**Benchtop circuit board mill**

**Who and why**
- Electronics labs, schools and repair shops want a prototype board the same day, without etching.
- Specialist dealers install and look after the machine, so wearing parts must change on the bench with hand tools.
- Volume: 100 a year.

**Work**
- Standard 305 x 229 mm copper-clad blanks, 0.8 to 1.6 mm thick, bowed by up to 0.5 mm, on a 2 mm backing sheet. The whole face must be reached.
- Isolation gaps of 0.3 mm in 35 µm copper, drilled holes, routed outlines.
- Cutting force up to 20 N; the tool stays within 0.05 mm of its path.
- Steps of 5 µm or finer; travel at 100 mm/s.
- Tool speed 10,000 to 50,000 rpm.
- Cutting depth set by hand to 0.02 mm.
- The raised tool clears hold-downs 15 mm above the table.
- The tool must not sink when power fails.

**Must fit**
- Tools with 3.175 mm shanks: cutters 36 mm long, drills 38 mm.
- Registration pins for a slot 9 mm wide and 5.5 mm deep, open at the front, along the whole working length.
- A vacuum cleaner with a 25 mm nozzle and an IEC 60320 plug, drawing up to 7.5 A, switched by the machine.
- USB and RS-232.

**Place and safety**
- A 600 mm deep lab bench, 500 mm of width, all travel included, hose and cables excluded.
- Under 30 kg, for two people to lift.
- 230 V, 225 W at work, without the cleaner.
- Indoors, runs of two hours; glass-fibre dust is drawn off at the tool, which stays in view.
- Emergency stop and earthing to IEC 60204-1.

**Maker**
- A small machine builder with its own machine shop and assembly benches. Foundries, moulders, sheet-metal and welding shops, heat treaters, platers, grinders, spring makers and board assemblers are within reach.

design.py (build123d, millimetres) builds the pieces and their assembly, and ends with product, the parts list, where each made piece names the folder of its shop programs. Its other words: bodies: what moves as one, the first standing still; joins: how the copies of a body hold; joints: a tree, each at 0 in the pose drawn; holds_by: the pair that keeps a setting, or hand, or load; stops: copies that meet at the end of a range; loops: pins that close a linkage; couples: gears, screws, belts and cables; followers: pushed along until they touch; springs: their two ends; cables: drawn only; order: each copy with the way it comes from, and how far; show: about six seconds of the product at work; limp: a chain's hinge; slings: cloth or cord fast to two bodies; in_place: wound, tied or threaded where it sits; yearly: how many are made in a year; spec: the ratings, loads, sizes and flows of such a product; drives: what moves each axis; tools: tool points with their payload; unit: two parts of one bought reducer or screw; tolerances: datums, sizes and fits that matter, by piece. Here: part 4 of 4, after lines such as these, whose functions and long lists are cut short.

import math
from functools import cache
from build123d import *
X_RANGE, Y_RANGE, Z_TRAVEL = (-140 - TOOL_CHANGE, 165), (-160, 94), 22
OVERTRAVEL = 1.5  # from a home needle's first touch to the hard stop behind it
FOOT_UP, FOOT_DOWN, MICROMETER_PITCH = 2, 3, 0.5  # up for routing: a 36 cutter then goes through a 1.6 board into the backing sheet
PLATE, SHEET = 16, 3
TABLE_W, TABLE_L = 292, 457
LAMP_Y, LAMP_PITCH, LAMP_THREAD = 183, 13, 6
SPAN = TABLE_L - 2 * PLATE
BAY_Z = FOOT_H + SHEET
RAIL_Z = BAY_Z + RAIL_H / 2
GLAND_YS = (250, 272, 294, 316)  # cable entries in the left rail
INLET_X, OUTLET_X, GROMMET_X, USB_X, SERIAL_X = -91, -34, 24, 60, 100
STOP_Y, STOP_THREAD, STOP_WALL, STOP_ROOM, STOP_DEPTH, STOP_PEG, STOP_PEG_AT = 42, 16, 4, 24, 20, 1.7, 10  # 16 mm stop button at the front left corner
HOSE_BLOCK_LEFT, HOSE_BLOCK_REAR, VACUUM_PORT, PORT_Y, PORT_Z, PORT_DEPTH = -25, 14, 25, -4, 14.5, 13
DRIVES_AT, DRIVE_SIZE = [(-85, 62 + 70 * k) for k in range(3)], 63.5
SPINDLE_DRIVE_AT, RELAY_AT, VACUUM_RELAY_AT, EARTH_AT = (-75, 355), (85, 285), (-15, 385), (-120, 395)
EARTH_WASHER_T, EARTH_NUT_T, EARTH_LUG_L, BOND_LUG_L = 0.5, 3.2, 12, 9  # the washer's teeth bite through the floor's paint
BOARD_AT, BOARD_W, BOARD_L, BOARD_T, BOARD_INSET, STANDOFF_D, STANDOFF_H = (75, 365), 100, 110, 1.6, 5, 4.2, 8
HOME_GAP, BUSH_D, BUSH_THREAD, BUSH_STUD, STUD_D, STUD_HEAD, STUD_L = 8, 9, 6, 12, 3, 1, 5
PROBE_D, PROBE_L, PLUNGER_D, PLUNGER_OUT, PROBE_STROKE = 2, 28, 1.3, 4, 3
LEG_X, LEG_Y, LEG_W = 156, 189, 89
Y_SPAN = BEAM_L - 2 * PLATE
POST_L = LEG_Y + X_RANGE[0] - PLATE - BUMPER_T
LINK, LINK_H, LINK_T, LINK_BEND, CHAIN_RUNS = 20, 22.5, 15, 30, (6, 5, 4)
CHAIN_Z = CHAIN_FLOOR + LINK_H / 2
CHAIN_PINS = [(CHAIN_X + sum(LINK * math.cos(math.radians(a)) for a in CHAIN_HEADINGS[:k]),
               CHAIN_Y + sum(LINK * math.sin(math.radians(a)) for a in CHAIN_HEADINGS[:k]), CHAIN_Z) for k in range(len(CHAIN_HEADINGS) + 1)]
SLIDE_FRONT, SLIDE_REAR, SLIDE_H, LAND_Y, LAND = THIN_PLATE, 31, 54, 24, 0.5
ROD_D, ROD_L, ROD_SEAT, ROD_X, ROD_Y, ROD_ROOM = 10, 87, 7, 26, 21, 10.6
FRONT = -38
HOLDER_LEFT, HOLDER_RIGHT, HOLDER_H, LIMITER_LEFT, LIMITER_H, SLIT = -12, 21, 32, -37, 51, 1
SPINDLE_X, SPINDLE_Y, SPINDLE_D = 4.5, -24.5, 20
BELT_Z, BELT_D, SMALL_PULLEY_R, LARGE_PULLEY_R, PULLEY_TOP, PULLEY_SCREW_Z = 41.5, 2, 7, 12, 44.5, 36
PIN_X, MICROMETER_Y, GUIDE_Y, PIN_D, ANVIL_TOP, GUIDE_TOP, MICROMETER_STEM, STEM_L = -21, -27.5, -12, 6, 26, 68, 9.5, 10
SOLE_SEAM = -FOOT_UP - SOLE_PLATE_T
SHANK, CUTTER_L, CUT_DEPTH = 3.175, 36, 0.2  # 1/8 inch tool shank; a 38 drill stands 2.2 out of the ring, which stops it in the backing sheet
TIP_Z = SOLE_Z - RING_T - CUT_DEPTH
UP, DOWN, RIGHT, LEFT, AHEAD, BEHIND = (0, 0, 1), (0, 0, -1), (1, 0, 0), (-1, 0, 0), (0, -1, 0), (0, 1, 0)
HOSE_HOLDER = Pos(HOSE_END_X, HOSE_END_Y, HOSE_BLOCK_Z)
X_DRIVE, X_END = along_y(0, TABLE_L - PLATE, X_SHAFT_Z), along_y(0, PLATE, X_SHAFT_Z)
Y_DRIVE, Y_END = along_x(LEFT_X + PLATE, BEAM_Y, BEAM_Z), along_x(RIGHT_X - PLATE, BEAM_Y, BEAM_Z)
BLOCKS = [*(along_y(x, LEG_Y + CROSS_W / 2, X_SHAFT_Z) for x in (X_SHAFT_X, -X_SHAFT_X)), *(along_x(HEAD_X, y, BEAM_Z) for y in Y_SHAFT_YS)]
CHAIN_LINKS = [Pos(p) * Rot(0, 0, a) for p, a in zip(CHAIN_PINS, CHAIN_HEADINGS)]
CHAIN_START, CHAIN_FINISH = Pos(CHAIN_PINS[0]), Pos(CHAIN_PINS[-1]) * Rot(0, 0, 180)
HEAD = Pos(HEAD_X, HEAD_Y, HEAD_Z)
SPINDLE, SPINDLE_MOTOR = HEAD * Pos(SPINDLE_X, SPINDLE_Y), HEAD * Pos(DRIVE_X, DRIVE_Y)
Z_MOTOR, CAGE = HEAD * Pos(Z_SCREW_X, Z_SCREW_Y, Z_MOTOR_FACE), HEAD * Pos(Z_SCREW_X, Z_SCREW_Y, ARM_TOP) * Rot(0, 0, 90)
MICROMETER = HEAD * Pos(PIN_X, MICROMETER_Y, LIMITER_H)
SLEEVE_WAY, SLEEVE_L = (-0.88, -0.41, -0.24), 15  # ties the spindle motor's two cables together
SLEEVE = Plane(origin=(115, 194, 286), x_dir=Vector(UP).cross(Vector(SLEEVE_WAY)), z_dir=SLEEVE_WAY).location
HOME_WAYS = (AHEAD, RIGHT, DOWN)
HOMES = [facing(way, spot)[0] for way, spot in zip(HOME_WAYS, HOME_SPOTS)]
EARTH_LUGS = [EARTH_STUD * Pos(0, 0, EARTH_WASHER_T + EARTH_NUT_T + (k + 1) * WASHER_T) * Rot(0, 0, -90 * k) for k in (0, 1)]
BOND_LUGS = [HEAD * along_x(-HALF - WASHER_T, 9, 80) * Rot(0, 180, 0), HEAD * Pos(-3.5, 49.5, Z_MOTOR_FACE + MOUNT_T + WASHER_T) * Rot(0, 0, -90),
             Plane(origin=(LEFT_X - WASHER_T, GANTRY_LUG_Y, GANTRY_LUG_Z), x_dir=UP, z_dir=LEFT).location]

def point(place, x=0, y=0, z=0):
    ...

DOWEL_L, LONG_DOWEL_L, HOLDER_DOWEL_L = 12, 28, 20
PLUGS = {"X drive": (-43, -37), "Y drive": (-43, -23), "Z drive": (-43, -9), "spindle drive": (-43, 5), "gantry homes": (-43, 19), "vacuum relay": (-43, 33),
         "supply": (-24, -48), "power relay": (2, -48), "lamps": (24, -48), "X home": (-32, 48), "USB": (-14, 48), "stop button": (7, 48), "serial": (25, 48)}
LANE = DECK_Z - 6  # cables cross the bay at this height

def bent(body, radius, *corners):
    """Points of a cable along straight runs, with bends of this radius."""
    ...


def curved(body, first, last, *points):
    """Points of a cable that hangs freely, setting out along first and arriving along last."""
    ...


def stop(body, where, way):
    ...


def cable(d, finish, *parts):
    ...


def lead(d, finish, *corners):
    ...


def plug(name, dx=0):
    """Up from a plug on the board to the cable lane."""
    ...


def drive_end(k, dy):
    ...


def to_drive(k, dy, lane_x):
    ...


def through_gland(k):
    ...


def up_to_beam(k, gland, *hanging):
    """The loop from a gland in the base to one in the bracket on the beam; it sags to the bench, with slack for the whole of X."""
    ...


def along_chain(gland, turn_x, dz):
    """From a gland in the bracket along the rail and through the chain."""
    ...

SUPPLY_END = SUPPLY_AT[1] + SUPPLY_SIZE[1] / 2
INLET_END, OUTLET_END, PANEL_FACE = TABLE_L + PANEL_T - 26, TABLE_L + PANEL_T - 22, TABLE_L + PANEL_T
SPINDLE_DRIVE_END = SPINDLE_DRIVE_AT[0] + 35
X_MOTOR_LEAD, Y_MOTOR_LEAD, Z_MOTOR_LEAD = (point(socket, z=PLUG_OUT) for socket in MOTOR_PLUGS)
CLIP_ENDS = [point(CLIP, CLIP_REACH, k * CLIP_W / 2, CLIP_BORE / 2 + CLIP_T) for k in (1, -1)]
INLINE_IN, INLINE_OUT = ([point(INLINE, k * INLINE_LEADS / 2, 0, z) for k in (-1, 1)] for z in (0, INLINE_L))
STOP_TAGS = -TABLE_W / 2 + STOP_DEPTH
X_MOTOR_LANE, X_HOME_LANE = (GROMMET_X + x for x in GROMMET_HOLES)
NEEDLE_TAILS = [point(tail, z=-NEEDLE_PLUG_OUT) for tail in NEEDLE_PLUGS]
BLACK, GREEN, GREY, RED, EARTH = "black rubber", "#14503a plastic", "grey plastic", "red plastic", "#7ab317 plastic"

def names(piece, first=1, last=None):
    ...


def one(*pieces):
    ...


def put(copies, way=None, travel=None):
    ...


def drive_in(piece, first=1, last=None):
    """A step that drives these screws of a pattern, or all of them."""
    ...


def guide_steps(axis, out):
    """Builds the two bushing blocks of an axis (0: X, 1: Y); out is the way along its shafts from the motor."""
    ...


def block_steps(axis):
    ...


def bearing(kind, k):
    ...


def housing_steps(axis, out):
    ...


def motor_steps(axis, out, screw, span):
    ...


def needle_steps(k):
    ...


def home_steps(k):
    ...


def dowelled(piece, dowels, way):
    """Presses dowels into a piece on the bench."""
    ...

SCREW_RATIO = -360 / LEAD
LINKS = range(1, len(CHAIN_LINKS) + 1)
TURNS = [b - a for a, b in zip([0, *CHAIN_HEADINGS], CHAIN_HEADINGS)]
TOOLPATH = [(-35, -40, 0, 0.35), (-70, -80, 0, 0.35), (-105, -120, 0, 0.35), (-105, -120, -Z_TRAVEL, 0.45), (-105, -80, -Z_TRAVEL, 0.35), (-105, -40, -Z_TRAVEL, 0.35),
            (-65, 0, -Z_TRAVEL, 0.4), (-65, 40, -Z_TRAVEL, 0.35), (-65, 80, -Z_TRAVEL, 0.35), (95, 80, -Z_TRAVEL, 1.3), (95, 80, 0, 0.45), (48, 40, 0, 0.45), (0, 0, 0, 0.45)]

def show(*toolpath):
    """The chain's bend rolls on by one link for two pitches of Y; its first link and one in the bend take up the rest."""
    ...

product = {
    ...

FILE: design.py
    "joins": [
        ["Nameplate-1", "Lamp rail-1", "glue"], ["Grommet-1", "Connector panel-1", "snap"],
        *([copy, "Floor-1", "press"] for copy in names("Standoff", 1, 4)),
        *([f"Bumper-{k + 1}", host, "glue"] for k, host in enumerate(2 * ["Right upright-1"] + names("Stop post", 1, 2))),
        *([f"Dowel-{k + 1}", host, "press"] for k, host in enumerate(one("Front plate", "Rear plate", "Cross plate", "Cross plate", "Slide"))),
        *([f"Dowel-{6 + 2 * k + n}", host, "press"] for k, host in enumerate(one("Right step block", "Left step block", "Z motor mount", "Nut arm", "Limiter block")) for n in (0, 1)),
        *([copy, "Spindle holder-1", "press"] for copy in names("Holder dowel", 1, 2)),
        *([f"Motor plug-{k + 1}", host, "press"] for k, host in enumerate(names("Stepper case", 1, 2) + one("Z motor case"))),
        *([f"Needle plug-{k}", f"Home needle-{k}", "press"] for k in (1, 2, 3)),
        *([f"Upright dowel-{k + 1}", host, "press"] for k, host in enumerate(one("Right step block", "Left step block"))),
        *([f"Circlip-{k}", f"Bushing block-{(k + 1) // 2}", "snap"] for k in range(1, 9)),
        *([f"Ball bushing-{k}", f"Bushing block-{(k + 1) // 2}", "press"] for k in range(1, 9)),
        *([f"Home needle-{k}", f"Contact bush-{k}", "press"] for k in (1, 2, 3)),
        *([f"Contact stud-{k + 1}", host, "press"] for k, host in enumerate(one("Cross plate", "Carriage plate", "Nut arm"))),
        *([f"End bearing outer ring-{k + 1}", host, "press"] for k, host in enumerate(one("Front plate", "Right upright"))),
        *([copy, "Slide-1", "press"] for copy in names("Z bushing", 1, 3)),
        ["Spindle bearing outer ring-1", "Spindle body-1", "press"],
        *([copy, "Spindle shaft-1", "press"] for copy in names("Spindle bearing inner ring", 1, 2)),
        ["Hose-1", "Foot plate-1", "press"], ["Hose-1", "Hose block-1", "press"],
        ["Spindle body-1", "Spindle holder-1", "clamp"], ["Spindle motor case-1", "Motor block-1", "clamp"],
        ["Cutter-1", "Collet-1", "clamp"],  # the draw screw pulls the collet into its taper, which closes the jaws
        ["Anvil pin-1", "Foot plate-1", "press"], ["Guide pin-1", "Foot plate-1", "press"], ["Wear ring-1", "Foot body-1", "press"],
    ],
    "joints": [
        {"name": "X", "type": "slide", "on": "base", "moves": "gantry", "at": point(BLOCKS[0]), "axis": BEHIND, "range": [X_RANGE[0], X_RANGE[1] + OVERTRAVEL]},
        {"name": "Y", "type": "slide", "on": "gantry", "moves": "carriage", "at": point(BLOCKS[2]), "axis": RIGHT, "range": [Y_RANGE[0] - OVERTRAVEL, Y_RANGE[1]]},
        {"name": "Z", "type": "slide", "on": "carriage", "moves": "head", "at": point(HEAD, -ROD_X, ROD_Y, SLIDE_H / 2), "axis": UP, "range": [-Z_TRAVEL, OVERTRAVEL]},
        {"name": "spindle", "type": "hinge", "on": "head", "moves": "spindle", "at": point(SPINDLE), "axis": DOWN},
        {"name": "X screw", "type": "hinge", "on": "base", "moves": "X screw", "at": point(X_DRIVE), "axis": BEHIND},
        {"name": "Y screw", "type": "hinge", "on": "gantry", "moves": "Y screw", "at": point(Y_DRIVE), "axis": RIGHT},
        {"name": "Z screw", "type": "hinge", "on": "carriage", "moves": "Z screw", "at": point(Z_MOTOR), "axis": UP},
        {"name": "spindle rotor", "type": "hinge", "on": "head", "moves": "spindle rotor", "at": point(SPINDLE_MOTOR, z=BELT_Z), "axis": DOWN},
        {"name": "depth", "type": "screw", "on": "head", "moves": "thimble", "at": point(MICROMETER), "axis": DOWN, "pitch": MICROMETER_PITCH,
         "range": [-360 * FOOT_UP / MICROMETER_PITCH, 360 * FOOT_DOWN / MICROMETER_PITCH], "holds_by": one("Micrometer sleeve", "Micrometer thimble")},
        {"name": "foot", "type": "slide", "on": "head", "moves": "foot", "at": point(HEAD, PIN_X, GUIDE_Y, LIMITER_H / 2), "axis": UP, "range": [-FOOT_DOWN, FOOT_UP]},
        *({"name": f"{axis} needle", "type": "slide", "on": on, "moves": f"{axis} needle", "at": point(home), "axis": way, "range": [-PROBE_STROKE, 0]}
          for axis, on, home, way in zip("XYZ", ("base", "gantry", "carriage"), HOMES, HOME_WAYS)),
        *({"name": f"link {k}", "type": "hinge", "on": f"link {k - 1}" if k > 1 else "gantry", "moves": f"link {k}", "at": point(CHAIN_LINKS[k - 1]), "axis": UP,
           "range": [-LINK_BEND - 3 - TURNS[k - 1], 3 - TURNS[k - 1]], "limp": True} for k in LINKS),
    ],
    "loops": [{"between": [f"link {LINKS[-1]}", "carriage"], "at": point(CHAIN_FINISH), "axis": UP}],
    "stops": [
        {"joint": "X", "at": X_RANGE[0], "between": ["Cross plate-1", "Bumper-3"]}, {"joint": "X", "at": X_RANGE[1] + OVERTRAVEL, "between": ["Contact stud-1", "Contact bush-1"]},
        {"joint": "Y", "at": Y_RANGE[0] - OVERTRAVEL, "between": ["Contact stud-2", "Contact bush-2"]}, {"joint": "Y", "at": Y_RANGE[1], "between": ["Carriage plate-1", "Bumper-1"]},
        {"joint": "Z", "at": -Z_TRAVEL, "between": ["Slide-1", "Carriage plate-1"]}, {"joint": "Z", "at": OVERTRAVEL, "between": ["Contact stud-3", "Contact bush-3"]},
    ],
    "couples": [
        {"follows": "X screw", "drive": "X", "ratio": SCREW_RATIO, "between": ["X lead screw-1", "Lead nut-1"], "unit": True},
        {"follows": "Y screw", "drive": "Y", "ratio": SCREW_RATIO, "between": ["Y lead screw-1", "Lead nut-2"], "unit": True},
        {"follows": "Z screw", "drive": "Z", "ratio": SCREW_RATIO, "between": ["Z lead screw-1", "Z lead nut-1"], "unit": True},
        {"follows": "spindle rotor", "drive": "spindle", "between": ["Motor pulley-1", "Spindle pulley-1"], "belt": "Belt-1"},
    ],
    "followers": [{"joint": "foot", "between": ["Anvil pin-1", "Micrometer thimble-1"], "toward": 1},
                  *({"joint": f"{axis} needle", "between": [f"Needle tip-{k + 1}", f"Contact stud-{k + 1}"], "toward": 1} for k, axis in enumerate("XYZ"))],
    "springs": [{"copy": "Foot spring-1", "from": ["head", point(HEAD, PIN_X, GUIDE_Y, LIMITER_H)], "to": ["foot", point(HEAD, PIN_X, GUIDE_Y, GUIDE_TOP)]}],
    "slings": [["Hose-1", "foot", "base"]],
    # Thrust = 2 pi x (torque - the nut's drag) x efficiency / lead, with 0.46 on X and Y and 0.54 on Z; rated at 1500 rpm, where half the holding torque is left.
    # Without power the head's 16 N turns the Z screw with 13 N mm, against 12 of detent and 6 to 10 of friction in the thread. The spindle gets 7/12 of its motor's torque, less a tenth.
    "drives": [
        {"joint": "X", "by": ["Stepper case-1", "Stepper rotor-1"], "rated": 230, "peak": 480, "speed": 127},
        {"joint": "Y", "by": ["Stepper case-2", "Stepper rotor-2"], "rated": 230, "peak": 480, "speed": 127},
        {"joint": "Z", "by": one("Z motor case", "Z lead screw"), "rated": 60, "peak": 120, "speed": 127},
        {"joint": "spindle", "by": one("Spindle motor case", "Spindle motor rotor"), "rated": 0.018, "peak": 0.035, "speed": 60000 * 6},
    ],
    "tools": [{"on": "Cutter-1", "at": point(SPINDLE, z=TIP_Z), "payload_kg": 0.5}],
    # Rails
    #   100-240 V AC: inlet, switch and 10 A time-lag fuse -> supply, and through the solid-state relay -> vacuum outlet (7.5 A), in 1 mm2. Earth -> supply, and -> floor stud -> outlet.
    #   Threads, countersinks and the seats of screws and feet are left bare, so that the screws bond every plate of the base to that stud.
    #   36 V 13.9 A: supply -> controller (0.5 A resettable fuse), and through the power relay -> three stepper drives and the spindle drive (1.5 mm2).
    #   All at once they take 13.3 A: spindle peak 8, X and Y 2.2 each at rated thrust and top speed, Z 0.7, controller 0.2. At work the machine draws 225 W at most.
    #   5 V 0.5 A and 3.3 V 0.2 A: made on the controller, for the DSP, the drives' inputs, both relays and the lamps.
    # Loads and inputs
    #   X motor 2.8 A <- stepper drive 1, 4 x 0.34 mm2 through the grommet. X needle -> controller, beside it.
    #   Y motor 2.8 A <- stepper drive 2, 6 x 0.34 mm2 through gland 4 and the clip; one spare core brings the Y needle, the other bonds the gantry at the left upright.
    #   Z motor 1.2 A <- stepper drive 3, the green cable, 6 x 0.25 mm2 through gland 2 and the chain; one spare core brings the Z needle, the other bonds the carriage at the Z motor mount.
    #   Spindle motor 4.2 A, 8 A peak <- spindle drive, 3 x 0.5 mm2 through gland 1 and the chain; its Hall sensors -> spindle drive through gland 3 and the chain.
    #   Each needle's return is the bonded link that carries its stud; a grey strap bonds the head to the carriage. Cores of one cable are drawn as one
    #   Each stepper and needle has its plug; the spindle motor's leads part at the connector behind the head. The floor comes off with all the electrics on it.
    #   On the controller only the four drives share a plug, with one pin-out; every other lead has a series and pole count of its own.
    #   The stop button lies in the power relay's coil circuit: it cuts all four drives. There are no brakes, encoders or fans.
    "cables": [
        lead(5, GREY, (-95, INLET_END, 26), (-95, 405, 26), (-95, 383, LANE), (-95, 335, LANE), (20, 267, LANE), (81, 267, 21), (81, SUPPLY_END, 21)),

        cable(2.5, EARTH, curved("base", AHEAD, AHEAD, (-108, INLET_END, 26), (-114, 420, 20), point(EARTH_LUGS[0], 0, EARTH_LUG_L, 1))),
        lead(2.5, EARTH, point(EARTH_LUGS[1], 0, EARTH_LUG_L, 1), (-52, EARTH_AT[1], 15), (-48, 418, 15), (OUTLET_X, 428, 18), (OUTLET_X, OUTLET_END, 18)),
        lead(2.5, "brown plastic", (-75, INLET_END, 26), (-75, 407, 26), (VACUUM_RELAY_AT[0] - 22, 407, 26)),
        lead(2.5, "brown plastic", (-24, VACUUM_RELAY_AT[1] + 29, 26), (-24, OUTLET_END, 26)),
        lead(3, "blue plastic", (-82, INLET_END, 32), (-82, 420, 32), (-44, 420, 32), (-44, OUTLET_END, 32)),
        lead(4, RED, (43, SUPPLY_END, 21), (43, 285, 21), (RELAY_AT[0] - 16, 285, 21)),
        lead(3, RED, *plug("supply"), (34, 288, LANE), (34, 262, 21), (34, SUPPLY_END, 21)),
        *(lead(3.5, RED, (RELAY_AT[0] - 16, 277 + 4 * k, 27), (45, 277 + 4 * k, LANE), (-4 - 4 * k, 277 + 4 * k, LANE), *to_drive(k, -25, -4 - 4 * k)) for k in range(3)),
        lead(3.5, RED, (RELAY_AT[0] - 16, 294, 25), (-15, 294, 18), (-15, 335, 18), (SPINDLE_DRIVE_END, 335, 18)),
        *(lead(3, GREY, *plug(f"{axis} drive"), (-16 - 4 * k, BOARD_AT[1] + PLUGS[f"{axis} drive"][1], LANE), *to_drive(k, 22, -16 - 4 * k)) for k, axis in enumerate("XYZ")),
        lead(2.5, GREY, *plug("spindle drive"), (-28, 340, LANE), (-28, 340, 18), (SPINDLE_DRIVE_END, 340, 18)),
        lead(2.5, GREY, *plug("vacuum relay"), (-2, 372, LANE + 3), (-2, 372, BAY_Z + 22)),
        lead(2.5, GREY, *plug("power relay"), (77, 292, LANE + 3), (77, 292, BAY_Z + 22)),
        *(lead(2, BLACK, plug(name)[0], (*plug(name)[0][:2], 32), (x, PANEL_FACE - depth - 9, 32), (x, PANEL_FACE - depth, RAIL_Z)) for name, x, depth in (("USB", USB_X, 20), ("serial", SERIAL_X, 14))),
        *(lead(1.5, GREY, *plug("lamps", 2 * k - 2), (122.5 + 2 * k, 290, LANE), (122.5 + 2 * k, y + 20, RAIL_Z), (122.5 + 2 * k, y, RAIL_Z), (TABLE_W / 2 - 14, y, RAIL_Z))
          for k, y in enumerate(LAMP_Y + k * LAMP_PITCH for k in (-1, 0, 1))),
        *(lead(1.8, RED, plug("stop button", k * 1.5)[0], (*plug("stop button", k * 1.5)[0][:2], LANE + 4), (82 + 1.25 * k, 370, LANE + 4), (19 + 1.25 * k, 300, LANE + 4),
               (19 + 1.25 * k, STOP_Y - 3 * k, LANE + 4), (STOP_TAGS + 7, STOP_Y - 3 * k, LANE + 4), (STOP_TAGS + 7, STOP_Y - 3 * k, RAIL_Z), (STOP_TAGS, STOP_Y - 3 * k, RAIL_Z)) for k in (-1, 1)),
        lead(2, GREY, *plug("X home"), (X_HOME_LANE, 430, RAIL_Z), (X_HOME_LANE, 478, RAIL_Z), (NEEDLE_TAILS[0][0], 478, NEEDLE_TAILS[0][2]), NEEDLE_TAILS[0]),
        lead(5, BLACK, drive_end(0, 0), (-28, DRIVES_AT[0][1], 22), (-28, 110, 14), (-28, 300, 14), (15, 340, 14), (15, 410, 14), (X_MOTOR_LANE, 440, RAIL_Z),
             (X_MOTOR_LANE, 477, RAIL_Z), (0, X_MOTOR_LEAD[1], 20), X_MOTOR_LEAD),
        cable(5, BLACK, bent("base", 17, drive_end(1, 0), (-30, DRIVES_AT[1][1], 22), (-30, GLAND_YS[3], RAIL_Z), *through_gland(3)),
              [stop("base", (-205, GLAND_YS[3] + 2, RAIL_Z - 4), (-1, 0.15, -0.2)), stop("base", (-262, 330, 12), (-1, -0.2, 0))],
              curved("gantry", (0, -1, 0.2), BEHIND, (-287, 290, 16), (-272, 238, 40), (-238, 206, 78), (-207, 214, 107), CLIP_ENDS[0]),
              curved("gantry", BEHIND, UP, CLIP_ENDS[1], (-205, 266, 115), (-221, 280, 118), (-236, 285, 128), Y_MOTOR_LEAD)),
        cable(2, GREY, curved("gantry", LEFT, UP, NEEDLE_TAILS[1], (-215, 253, 148), (-226, 266, 135), (-236, 277, 133), (Y_MOTOR_LEAD[0], Y_MOTOR_LEAD[1] - 4.5, Y_MOTOR_LEAD[2]))),
        lead(2, GREY, drive_end(1, 8), (-42, DRIVES_AT[1][1] + 8, 22), (-42, 180, LANE + 3), (-42, 300, LANE + 3), (10, 380, LANE + 3), *plug("gantry homes", -1)[::-1]),
        lead(2, GREY, drive_end(2, 8), (-45, DRIVES_AT[2][1] + 8, 22), (-45, 250, LANE + 3), (-45, 302, LANE + 3), (8, 384, LANE + 3), *plug("gantry homes", 1)[::-1]),
        cable(4, BLACK, bent("base", 14, (SPINDLE_DRIVE_END, 351, 18), (-22, 351, 18), (-22, GLAND_YS[0], 30), *through_gland(0)),
              up_to_beam(0, 1, (-325, 238, 48), (-301, 240, 105), (-287, 242, 130), (-276, 246, 168), (-260, 250, 200)), along_chain(1, -172, -4.8),
              [stop("carriage", INLINE_IN[0], UP), stop("carriage", INLINE_OUT[0], UP)],
              curved("head", (0.9, -0.1, 1), SLEEVE_WAY, (40, 222, 300), (58, 220, 312), (87, 216, 316), (107, 212, 311), (121, 205, 298), point(SLEEVE, 0, 2, -1)),
              curved("head", SLEEVE_WAY, (-1, -0.35, 0.2), point(SLEEVE, 0, 2, SLEEVE_L), (86, 181, 286), (62.4, 171.5, 291))),
        cable(5, GREEN, bent("base", 17, drive_end(2, 0), (-36, DRIVES_AT[2][1], 22), (-36, GLAND_YS[1], RAIL_Z), *through_gland(1)),
              up_to_beam(1, 0, (-300, 266, 48), (-288, 260, 105), (-281, 258, 137), (-273, 256, 179), (-250, 257, 217)), along_chain(0, -177, 0),
              bent("carriage", 15, point(CHAIN_FINISH, LINK / 2), (31, CHAIN_PINS[-1][1], CHAIN_Z), (33, 279, 226), (Z_MOTOR_LEAD[0], 281, Z_MOTOR_LEAD[2]), Z_MOTOR_LEAD)[1:]),
        cable(4, BLACK, bent("base", 14, (SPINDLE_DRIVE_END, 345, 24), (-14, 345, 24), (-14, GLAND_YS[2], LANE), (-70, GLAND_YS[2], LANE), *through_gland(2)),
              up_to_beam(2, 2, (-318, 270, 48), (-298, 251, 105), (-289, 249, 132), (-285, 262, 170), (-267, 272, 209)), along_chain(2, -167, 4.8),
              [stop("carriage", INLINE_IN[1], UP), stop("carriage", INLINE_OUT[1], UP)],
              curved("head", (0.4, 0, 1), SLEEVE_WAY, (42, 229, 300), (52, 227, 314), (68, 224, 321), (88, 221, 322), (108, 216, 316), (121, 210, 303), (122.5, 202, 290), point(SLEEVE, 0, -2, -1)),
              curved("head", SLEEVE_WAY, (-1, -0.35, 0), point(SLEEVE, 0, -2, SLEEVE_L), (86, 182, 280.5), (62.4, 171.5, 282.5))),
        cable(3, GREY, curved("carriage", RIGHT, (-0.8, -0.3, 0.7), point(BOND_LUGS[1], 0, BOND_LUG_L, 1.2), (45, 216, 257), (36, 214, 274)),
              curved("head", (-0.3, -1, 0.3), DOWN, (21, 203, 286), (8, 188, 287), (-5, 180, 286), (-13.5, 176, 274), (-13.5, 176, 271))),
        cable(1.5, GREY, curved("carriage", BEHIND, DOWN, (Z_MOTOR_LEAD[0] + 4.5, *Z_MOTOR_LEAD[1:]), (12, 270, 228), (16, 260, 248), (18, 236, 258),
                                (18, 217, 271), (14.5, 208, 274), NEEDLE_TAILS[2])),
        cable(1.5, GREY, curved("gantry", BEHIND, UP, point(BOND_LUGS[2], 0, BOND_LUG_L, 1.2), (-205, 290, 139), (-220, 293, 133), (-234, 291.5, 133),
                                (Y_MOTOR_LEAD[0], Y_MOTOR_LEAD[1] + 4.5, Y_MOTOR_LEAD[2]))),
        cable(1.5, GREY, curved("carriage", BEHIND, LEFT, (Z_MOTOR_LEAD[0] - 4.5, *Z_MOTOR_LEAD[1:]), (1, 271, 228), (8, 269, 244), (24, 260, 254), (44, 243, 252),
                                (50, 226, 248), point(BOND_LUGS[1], 0, BOND_LUG_L, 1.2))),
    ],
    "order": [
        put(one("Floor")), put(names("Standoff", 1, 4), DOWN, 12), put(one("Lamp rail", "Gland rail"), UP, 10), drive_in("Floor screw"),
        put(names("Lamp", 1, 3), RIGHT, 18), put(one("Nameplate"), RIGHT, 5), put(names("Gland", 1, 4), LEFT, 12),
        put(one("Stop button"), LEFT, STOP_DEPTH + 2), put(one("Stop button nut"), RIGHT, STOP_DEPTH),
        put(one("Power supply", "Spindle drive", "Power relay", "Vacuum relay", "Controller board") + names("Stepper drive", 1, 3), UP, 45),
        *(drive_in(s) for s in ("Supply screw", "Drive screw", "Spindle drive screw", "Power relay screw", "Vacuum relay screw", "Board screw", "Earth screw")),
        *(put([copy], UP, 40) for copy in ("Earth washer-1", "Earth nut-1", "Earth terminal-1", "Earth terminal-2", "Earth nut-2")),
        put(one("Rear plate"), UP, 45), put(names("Foot", 4, 6), DOWN, 15), *home_steps(1),
        put(one("Connector panel"), BEHIND, 10), drive_in("Panel screw"),
        put(one("Mains inlet", "Vacuum outlet", "USB socket", "Serial socket", "Grommet"), BEHIND, 30), drive_in("Socket screw"),
        put(one("Deck"), AHEAD, SPAN + 5), drive_in("Deck screw"),
        *housing_steps(0, AHEAD), put(names("X shaft", 1, 2), AHEAD, 30), drive_in("X shaft set screw", 3, 4),
        *guide_steps(0, AHEAD),
        {"group": "X slider", "steps": [put(one("Cross plate")), put(names("Dowel", 3, 4), UP, 10), put(["Contact stud-1"], BEHIND, 8), *block_steps(0),
                                        put(names("Leg", 1, 2), UP, 10), drive_in("Leg screw")]},
        put(["@X slider"], AHEAD, LEG_Y + LEG_W + 5), *motor_steps(0, AHEAD, "X lead screw-1", SPAN),
        {"group": "front", "steps": [put(one("Front plate")), put(bearing("End", 1), BEHIND, 10), put(names("Stop post", 1, 2), BEHIND, 12), put(names("Bumper", 3, 4), BEHIND, 5)]},
        put(["@front"], AHEAD, POST_L + PLATE + 8), put(names("Foot", 1, 3), DOWN, 15), drive_in("X shaft set screw", 1, 2), put(names("Dowel", 1, 2), UP, 10),
        {"group": "top", "steps": [put(one("Table")), put(names("Skirt", 1, 2), DOWN, 10), drive_in("Skirt screw")]},
        put(["@top"], UP, 70), drive_in("Table screw"),
        dowelled("Right step block", names("Dowel", 6, 7), LEFT), put(["@right step block"], RIGHT, 10), drive_in("Right step screw"),
        dowelled("Left step block", names("Dowel", 8, 9), RIGHT), put(["@left step block"], LEFT, 10), drive_in("Left step screw"), put(one("Cable clip"), LEFT, 5), drive_in("Clip screw"),
        put(one("Left upright"), UP, 10), put(["Upright dowel-2"], DOWN, 32), drive_in("Upright screw", 3, 4), *home_steps(2),
        put(["Ring terminal-3"], LEFT, 5), drive_in("Bonding screw", 3, 3),
        *housing_steps(1, RIGHT), put(names("Y shaft", 1, 2), RIGHT, 30), drive_in("Y shaft set screw", 3, 4),
        *guide_steps(1, RIGHT),
        {"group": "Y slider", "steps": [put(one("Carriage plate")), put(names("Z rod", 1, 2), UP, 15), drive_in("Z rod screw"), put(["Contact stud-2"], LEFT, 8), *block_steps(1),
                                        put(one("Back plate"), UP, 90), drive_in("Back plate screw"),
                                        {"put": ["Contact bush-3"], "path": [[0, 0, -BUSH_STUD - 2], [0, -15, 0]]}, *needle_steps(3)]},
        put(["@Y slider"], RIGHT, 205), *motor_steps(1, RIGHT, "Y lead screw-1", Y_SPAN),
        {"group": "right end", "steps": [put(one("Right upright")), put(bearing("End", 2), LEFT, 10), put(names("Bumper", 1, 2), LEFT, 5)]},
        put(["@right end"], RIGHT, 25), put(["Upright dowel-1"], DOWN, 32), drive_in("Upright screw", 1, 2), drive_in("Y shaft set screw", 1, 2),
        {"group": "cover", "steps": [put(one("Beam cover")), put(one("Chain rail"), UP, 10), drive_in("Chain rail screw"), put(one("Gland bracket"), LEFT, 15), drive_in("Bracket screw"),
                                     put(names("Small gland", 1, 3), LEFT, 10), put(names("Gland nut", 1, 3), RIGHT, 10)]},
        put(["@cover"], UP, 110), drive_in("Cover screw", 1, 2), drive_in("Cover screw", 3, 4),
        {"group": "spindle", "steps": [
            put(one("Spindle body")), put(bearing("Spindle", 1), DOWN, 10), put(one("Bearing spacer"), UP, 40), put(one("Preload spring"), UP, 20), put(bearing("Spindle", 2), UP, 8),
            put(one("Spindle shaft"), DOWN, 60), put(one("Collet"), DOWN, 38), put(one("Cutter"), DOWN, CUTTER_L), drive_in("Draw screw"),
            put(one("Spindle pulley"), UP, 14), drive_in("Spindle pulley set screw", 1, 1), drive_in("Spindle pulley set screw", 2, 2)]},
        {"group": "spindle motor", "steps": [put(one("Spindle motor case", "Spindle motor rotor")), put(one("Motor pulley"), DOWN, 14),
                                             drive_in("Motor pulley set screw", 1, 1), drive_in("Motor pulley set screw", 2, 2)]},
        {"group": "foot", "steps": [put(one("Foot plate")), put(one("Anvil pin", "Guide pin"), UP, 12), put(one("Foot body"), DOWN, 10), drive_in("Foot body screw"), put(one("Wear ring"), DOWN, 8)]},
        dowelled("Spindle holder", names("Holder dowel", 1, 2), BEHIND), dowelled("Limiter block", names("Dowel", 14, 15), BEHIND),
        {"group": "head plate", "steps": [put(one("Head plate")), put(["@spindle holder"], AHEAD, HOLDER_DOWEL_L), drive_in("Holder screw")]},
        {"group": "head", "steps": [
            put(one("Slide")), put(["Z bushing-1"], DOWN, 56), put(names("Z bushing", 2, 3), DOWN, 30), put(["Dowel-5"], UP, 10),
            put(["@head plate"], AHEAD, 10), drive_in("Head plate screw"), put(["@limiter block"], AHEAD, 45), drive_in("Limiter screw"),
            put(["@spindle"], UP, 90), drive_in("Spindle clamp screw"), put(one("Motor block"), UP, 10), drive_in("Motor block screw"),
            put(["@spindle motor"], UP, 65), drive_in("Motor clamp screw"),
            {"put": one("Belt"), "in_place": "wound"},  # it is endless: laid round the spindle's pulley, and stretched over the motor's as that comes down
            put(one("Micrometer sleeve", "Micrometer thimble"), UP, 45), drive_in("Micrometer set screw"),
            put(["@foot"], DOWN, 75), put(one("Foot spring"), UP, 45), put(one("Spring washer"), UP, 40), drive_in("Spring screw"),
            put(one("Ring terminal"), LEFT, 5), drive_in("Bonding screw", 1, 1)]},
        put(["@head"], UP, 110),
        {"group": "arm", "steps": [put(one("Nut arm")), put(names("Dowel", 12, 13), AHEAD, 8), put(["Contact stud-3"], UP, 8)]},
        {"put": ["@arm"], "path": [[0, 14, 0], [0, 0, 60]]}, drive_in("Arm screw"),
        {"group": "Z motor", "steps": [put(one("Z motor mount")), put(names("Dowel", 10, 11), AHEAD, 8), put(one("Z motor case", "Z lead screw"), DOWN, 85), drive_in("Z motor screw"),
                                       put(["Ring terminal-2"], UP, 5), drive_in("Bonding screw", 2, 2)]},
        {"put": ["@Z motor"], "path": [[0, 33, 0], [0, 0, 70]]}, drive_in("Mount screw"), put(["Motor plug-3"], BEHIND, 8),
        put(one("Nut spring"), UP, 25), put(one("Z lead nut"), UP, 20), put(one("Nut cage"), UP, 25), drive_in("Cage screw"),
        # The chain is laid in as one length, and its cables are drawn through it
        *({"put": [copy], "in_place": "opened"} for copy in one("Chain fixed end") + names("Chain link", 1, LINKS[-1]) + one("Chain moving end")), drive_in("Chain screw"),
        {"group": "hose support", "steps": [put(one("Hose arm")), put(one("Hose block"), BEHIND, 10), drive_in("Hose block screw")]},
        put(["@hose support"], BEHIND, 10), drive_in("Hose arm screw"), put(one("Hose"), UP, 60), drive_in("Hose set screw"), drive_in("Cuff set screw"),
        {"put": one("Cable sleeve"), "in_place": "threaded"}, put(one("Spindle socket", "Spindle plug"), UP, 30),
    ],
    "show": show(*TOOLPATH),
    "tolerances": {"Bushing block": {"features": [{"at": [0, 0, 0], "size": "H6"}]}},
    "spec": {"grams": 25000, "size": [432, 508, None], "volts": 230, "watts": 225,
             "flows": [{"of": "air", "in": point(HEAD, SPINDLE_X, FRONT + 2, SOLE_SEAM - 8), "out": point(HOSE_HOLDER, HOSE_BLOCK_LEFT + 2, PORT_Y, PORT_Z), "bore": 12}]},
}
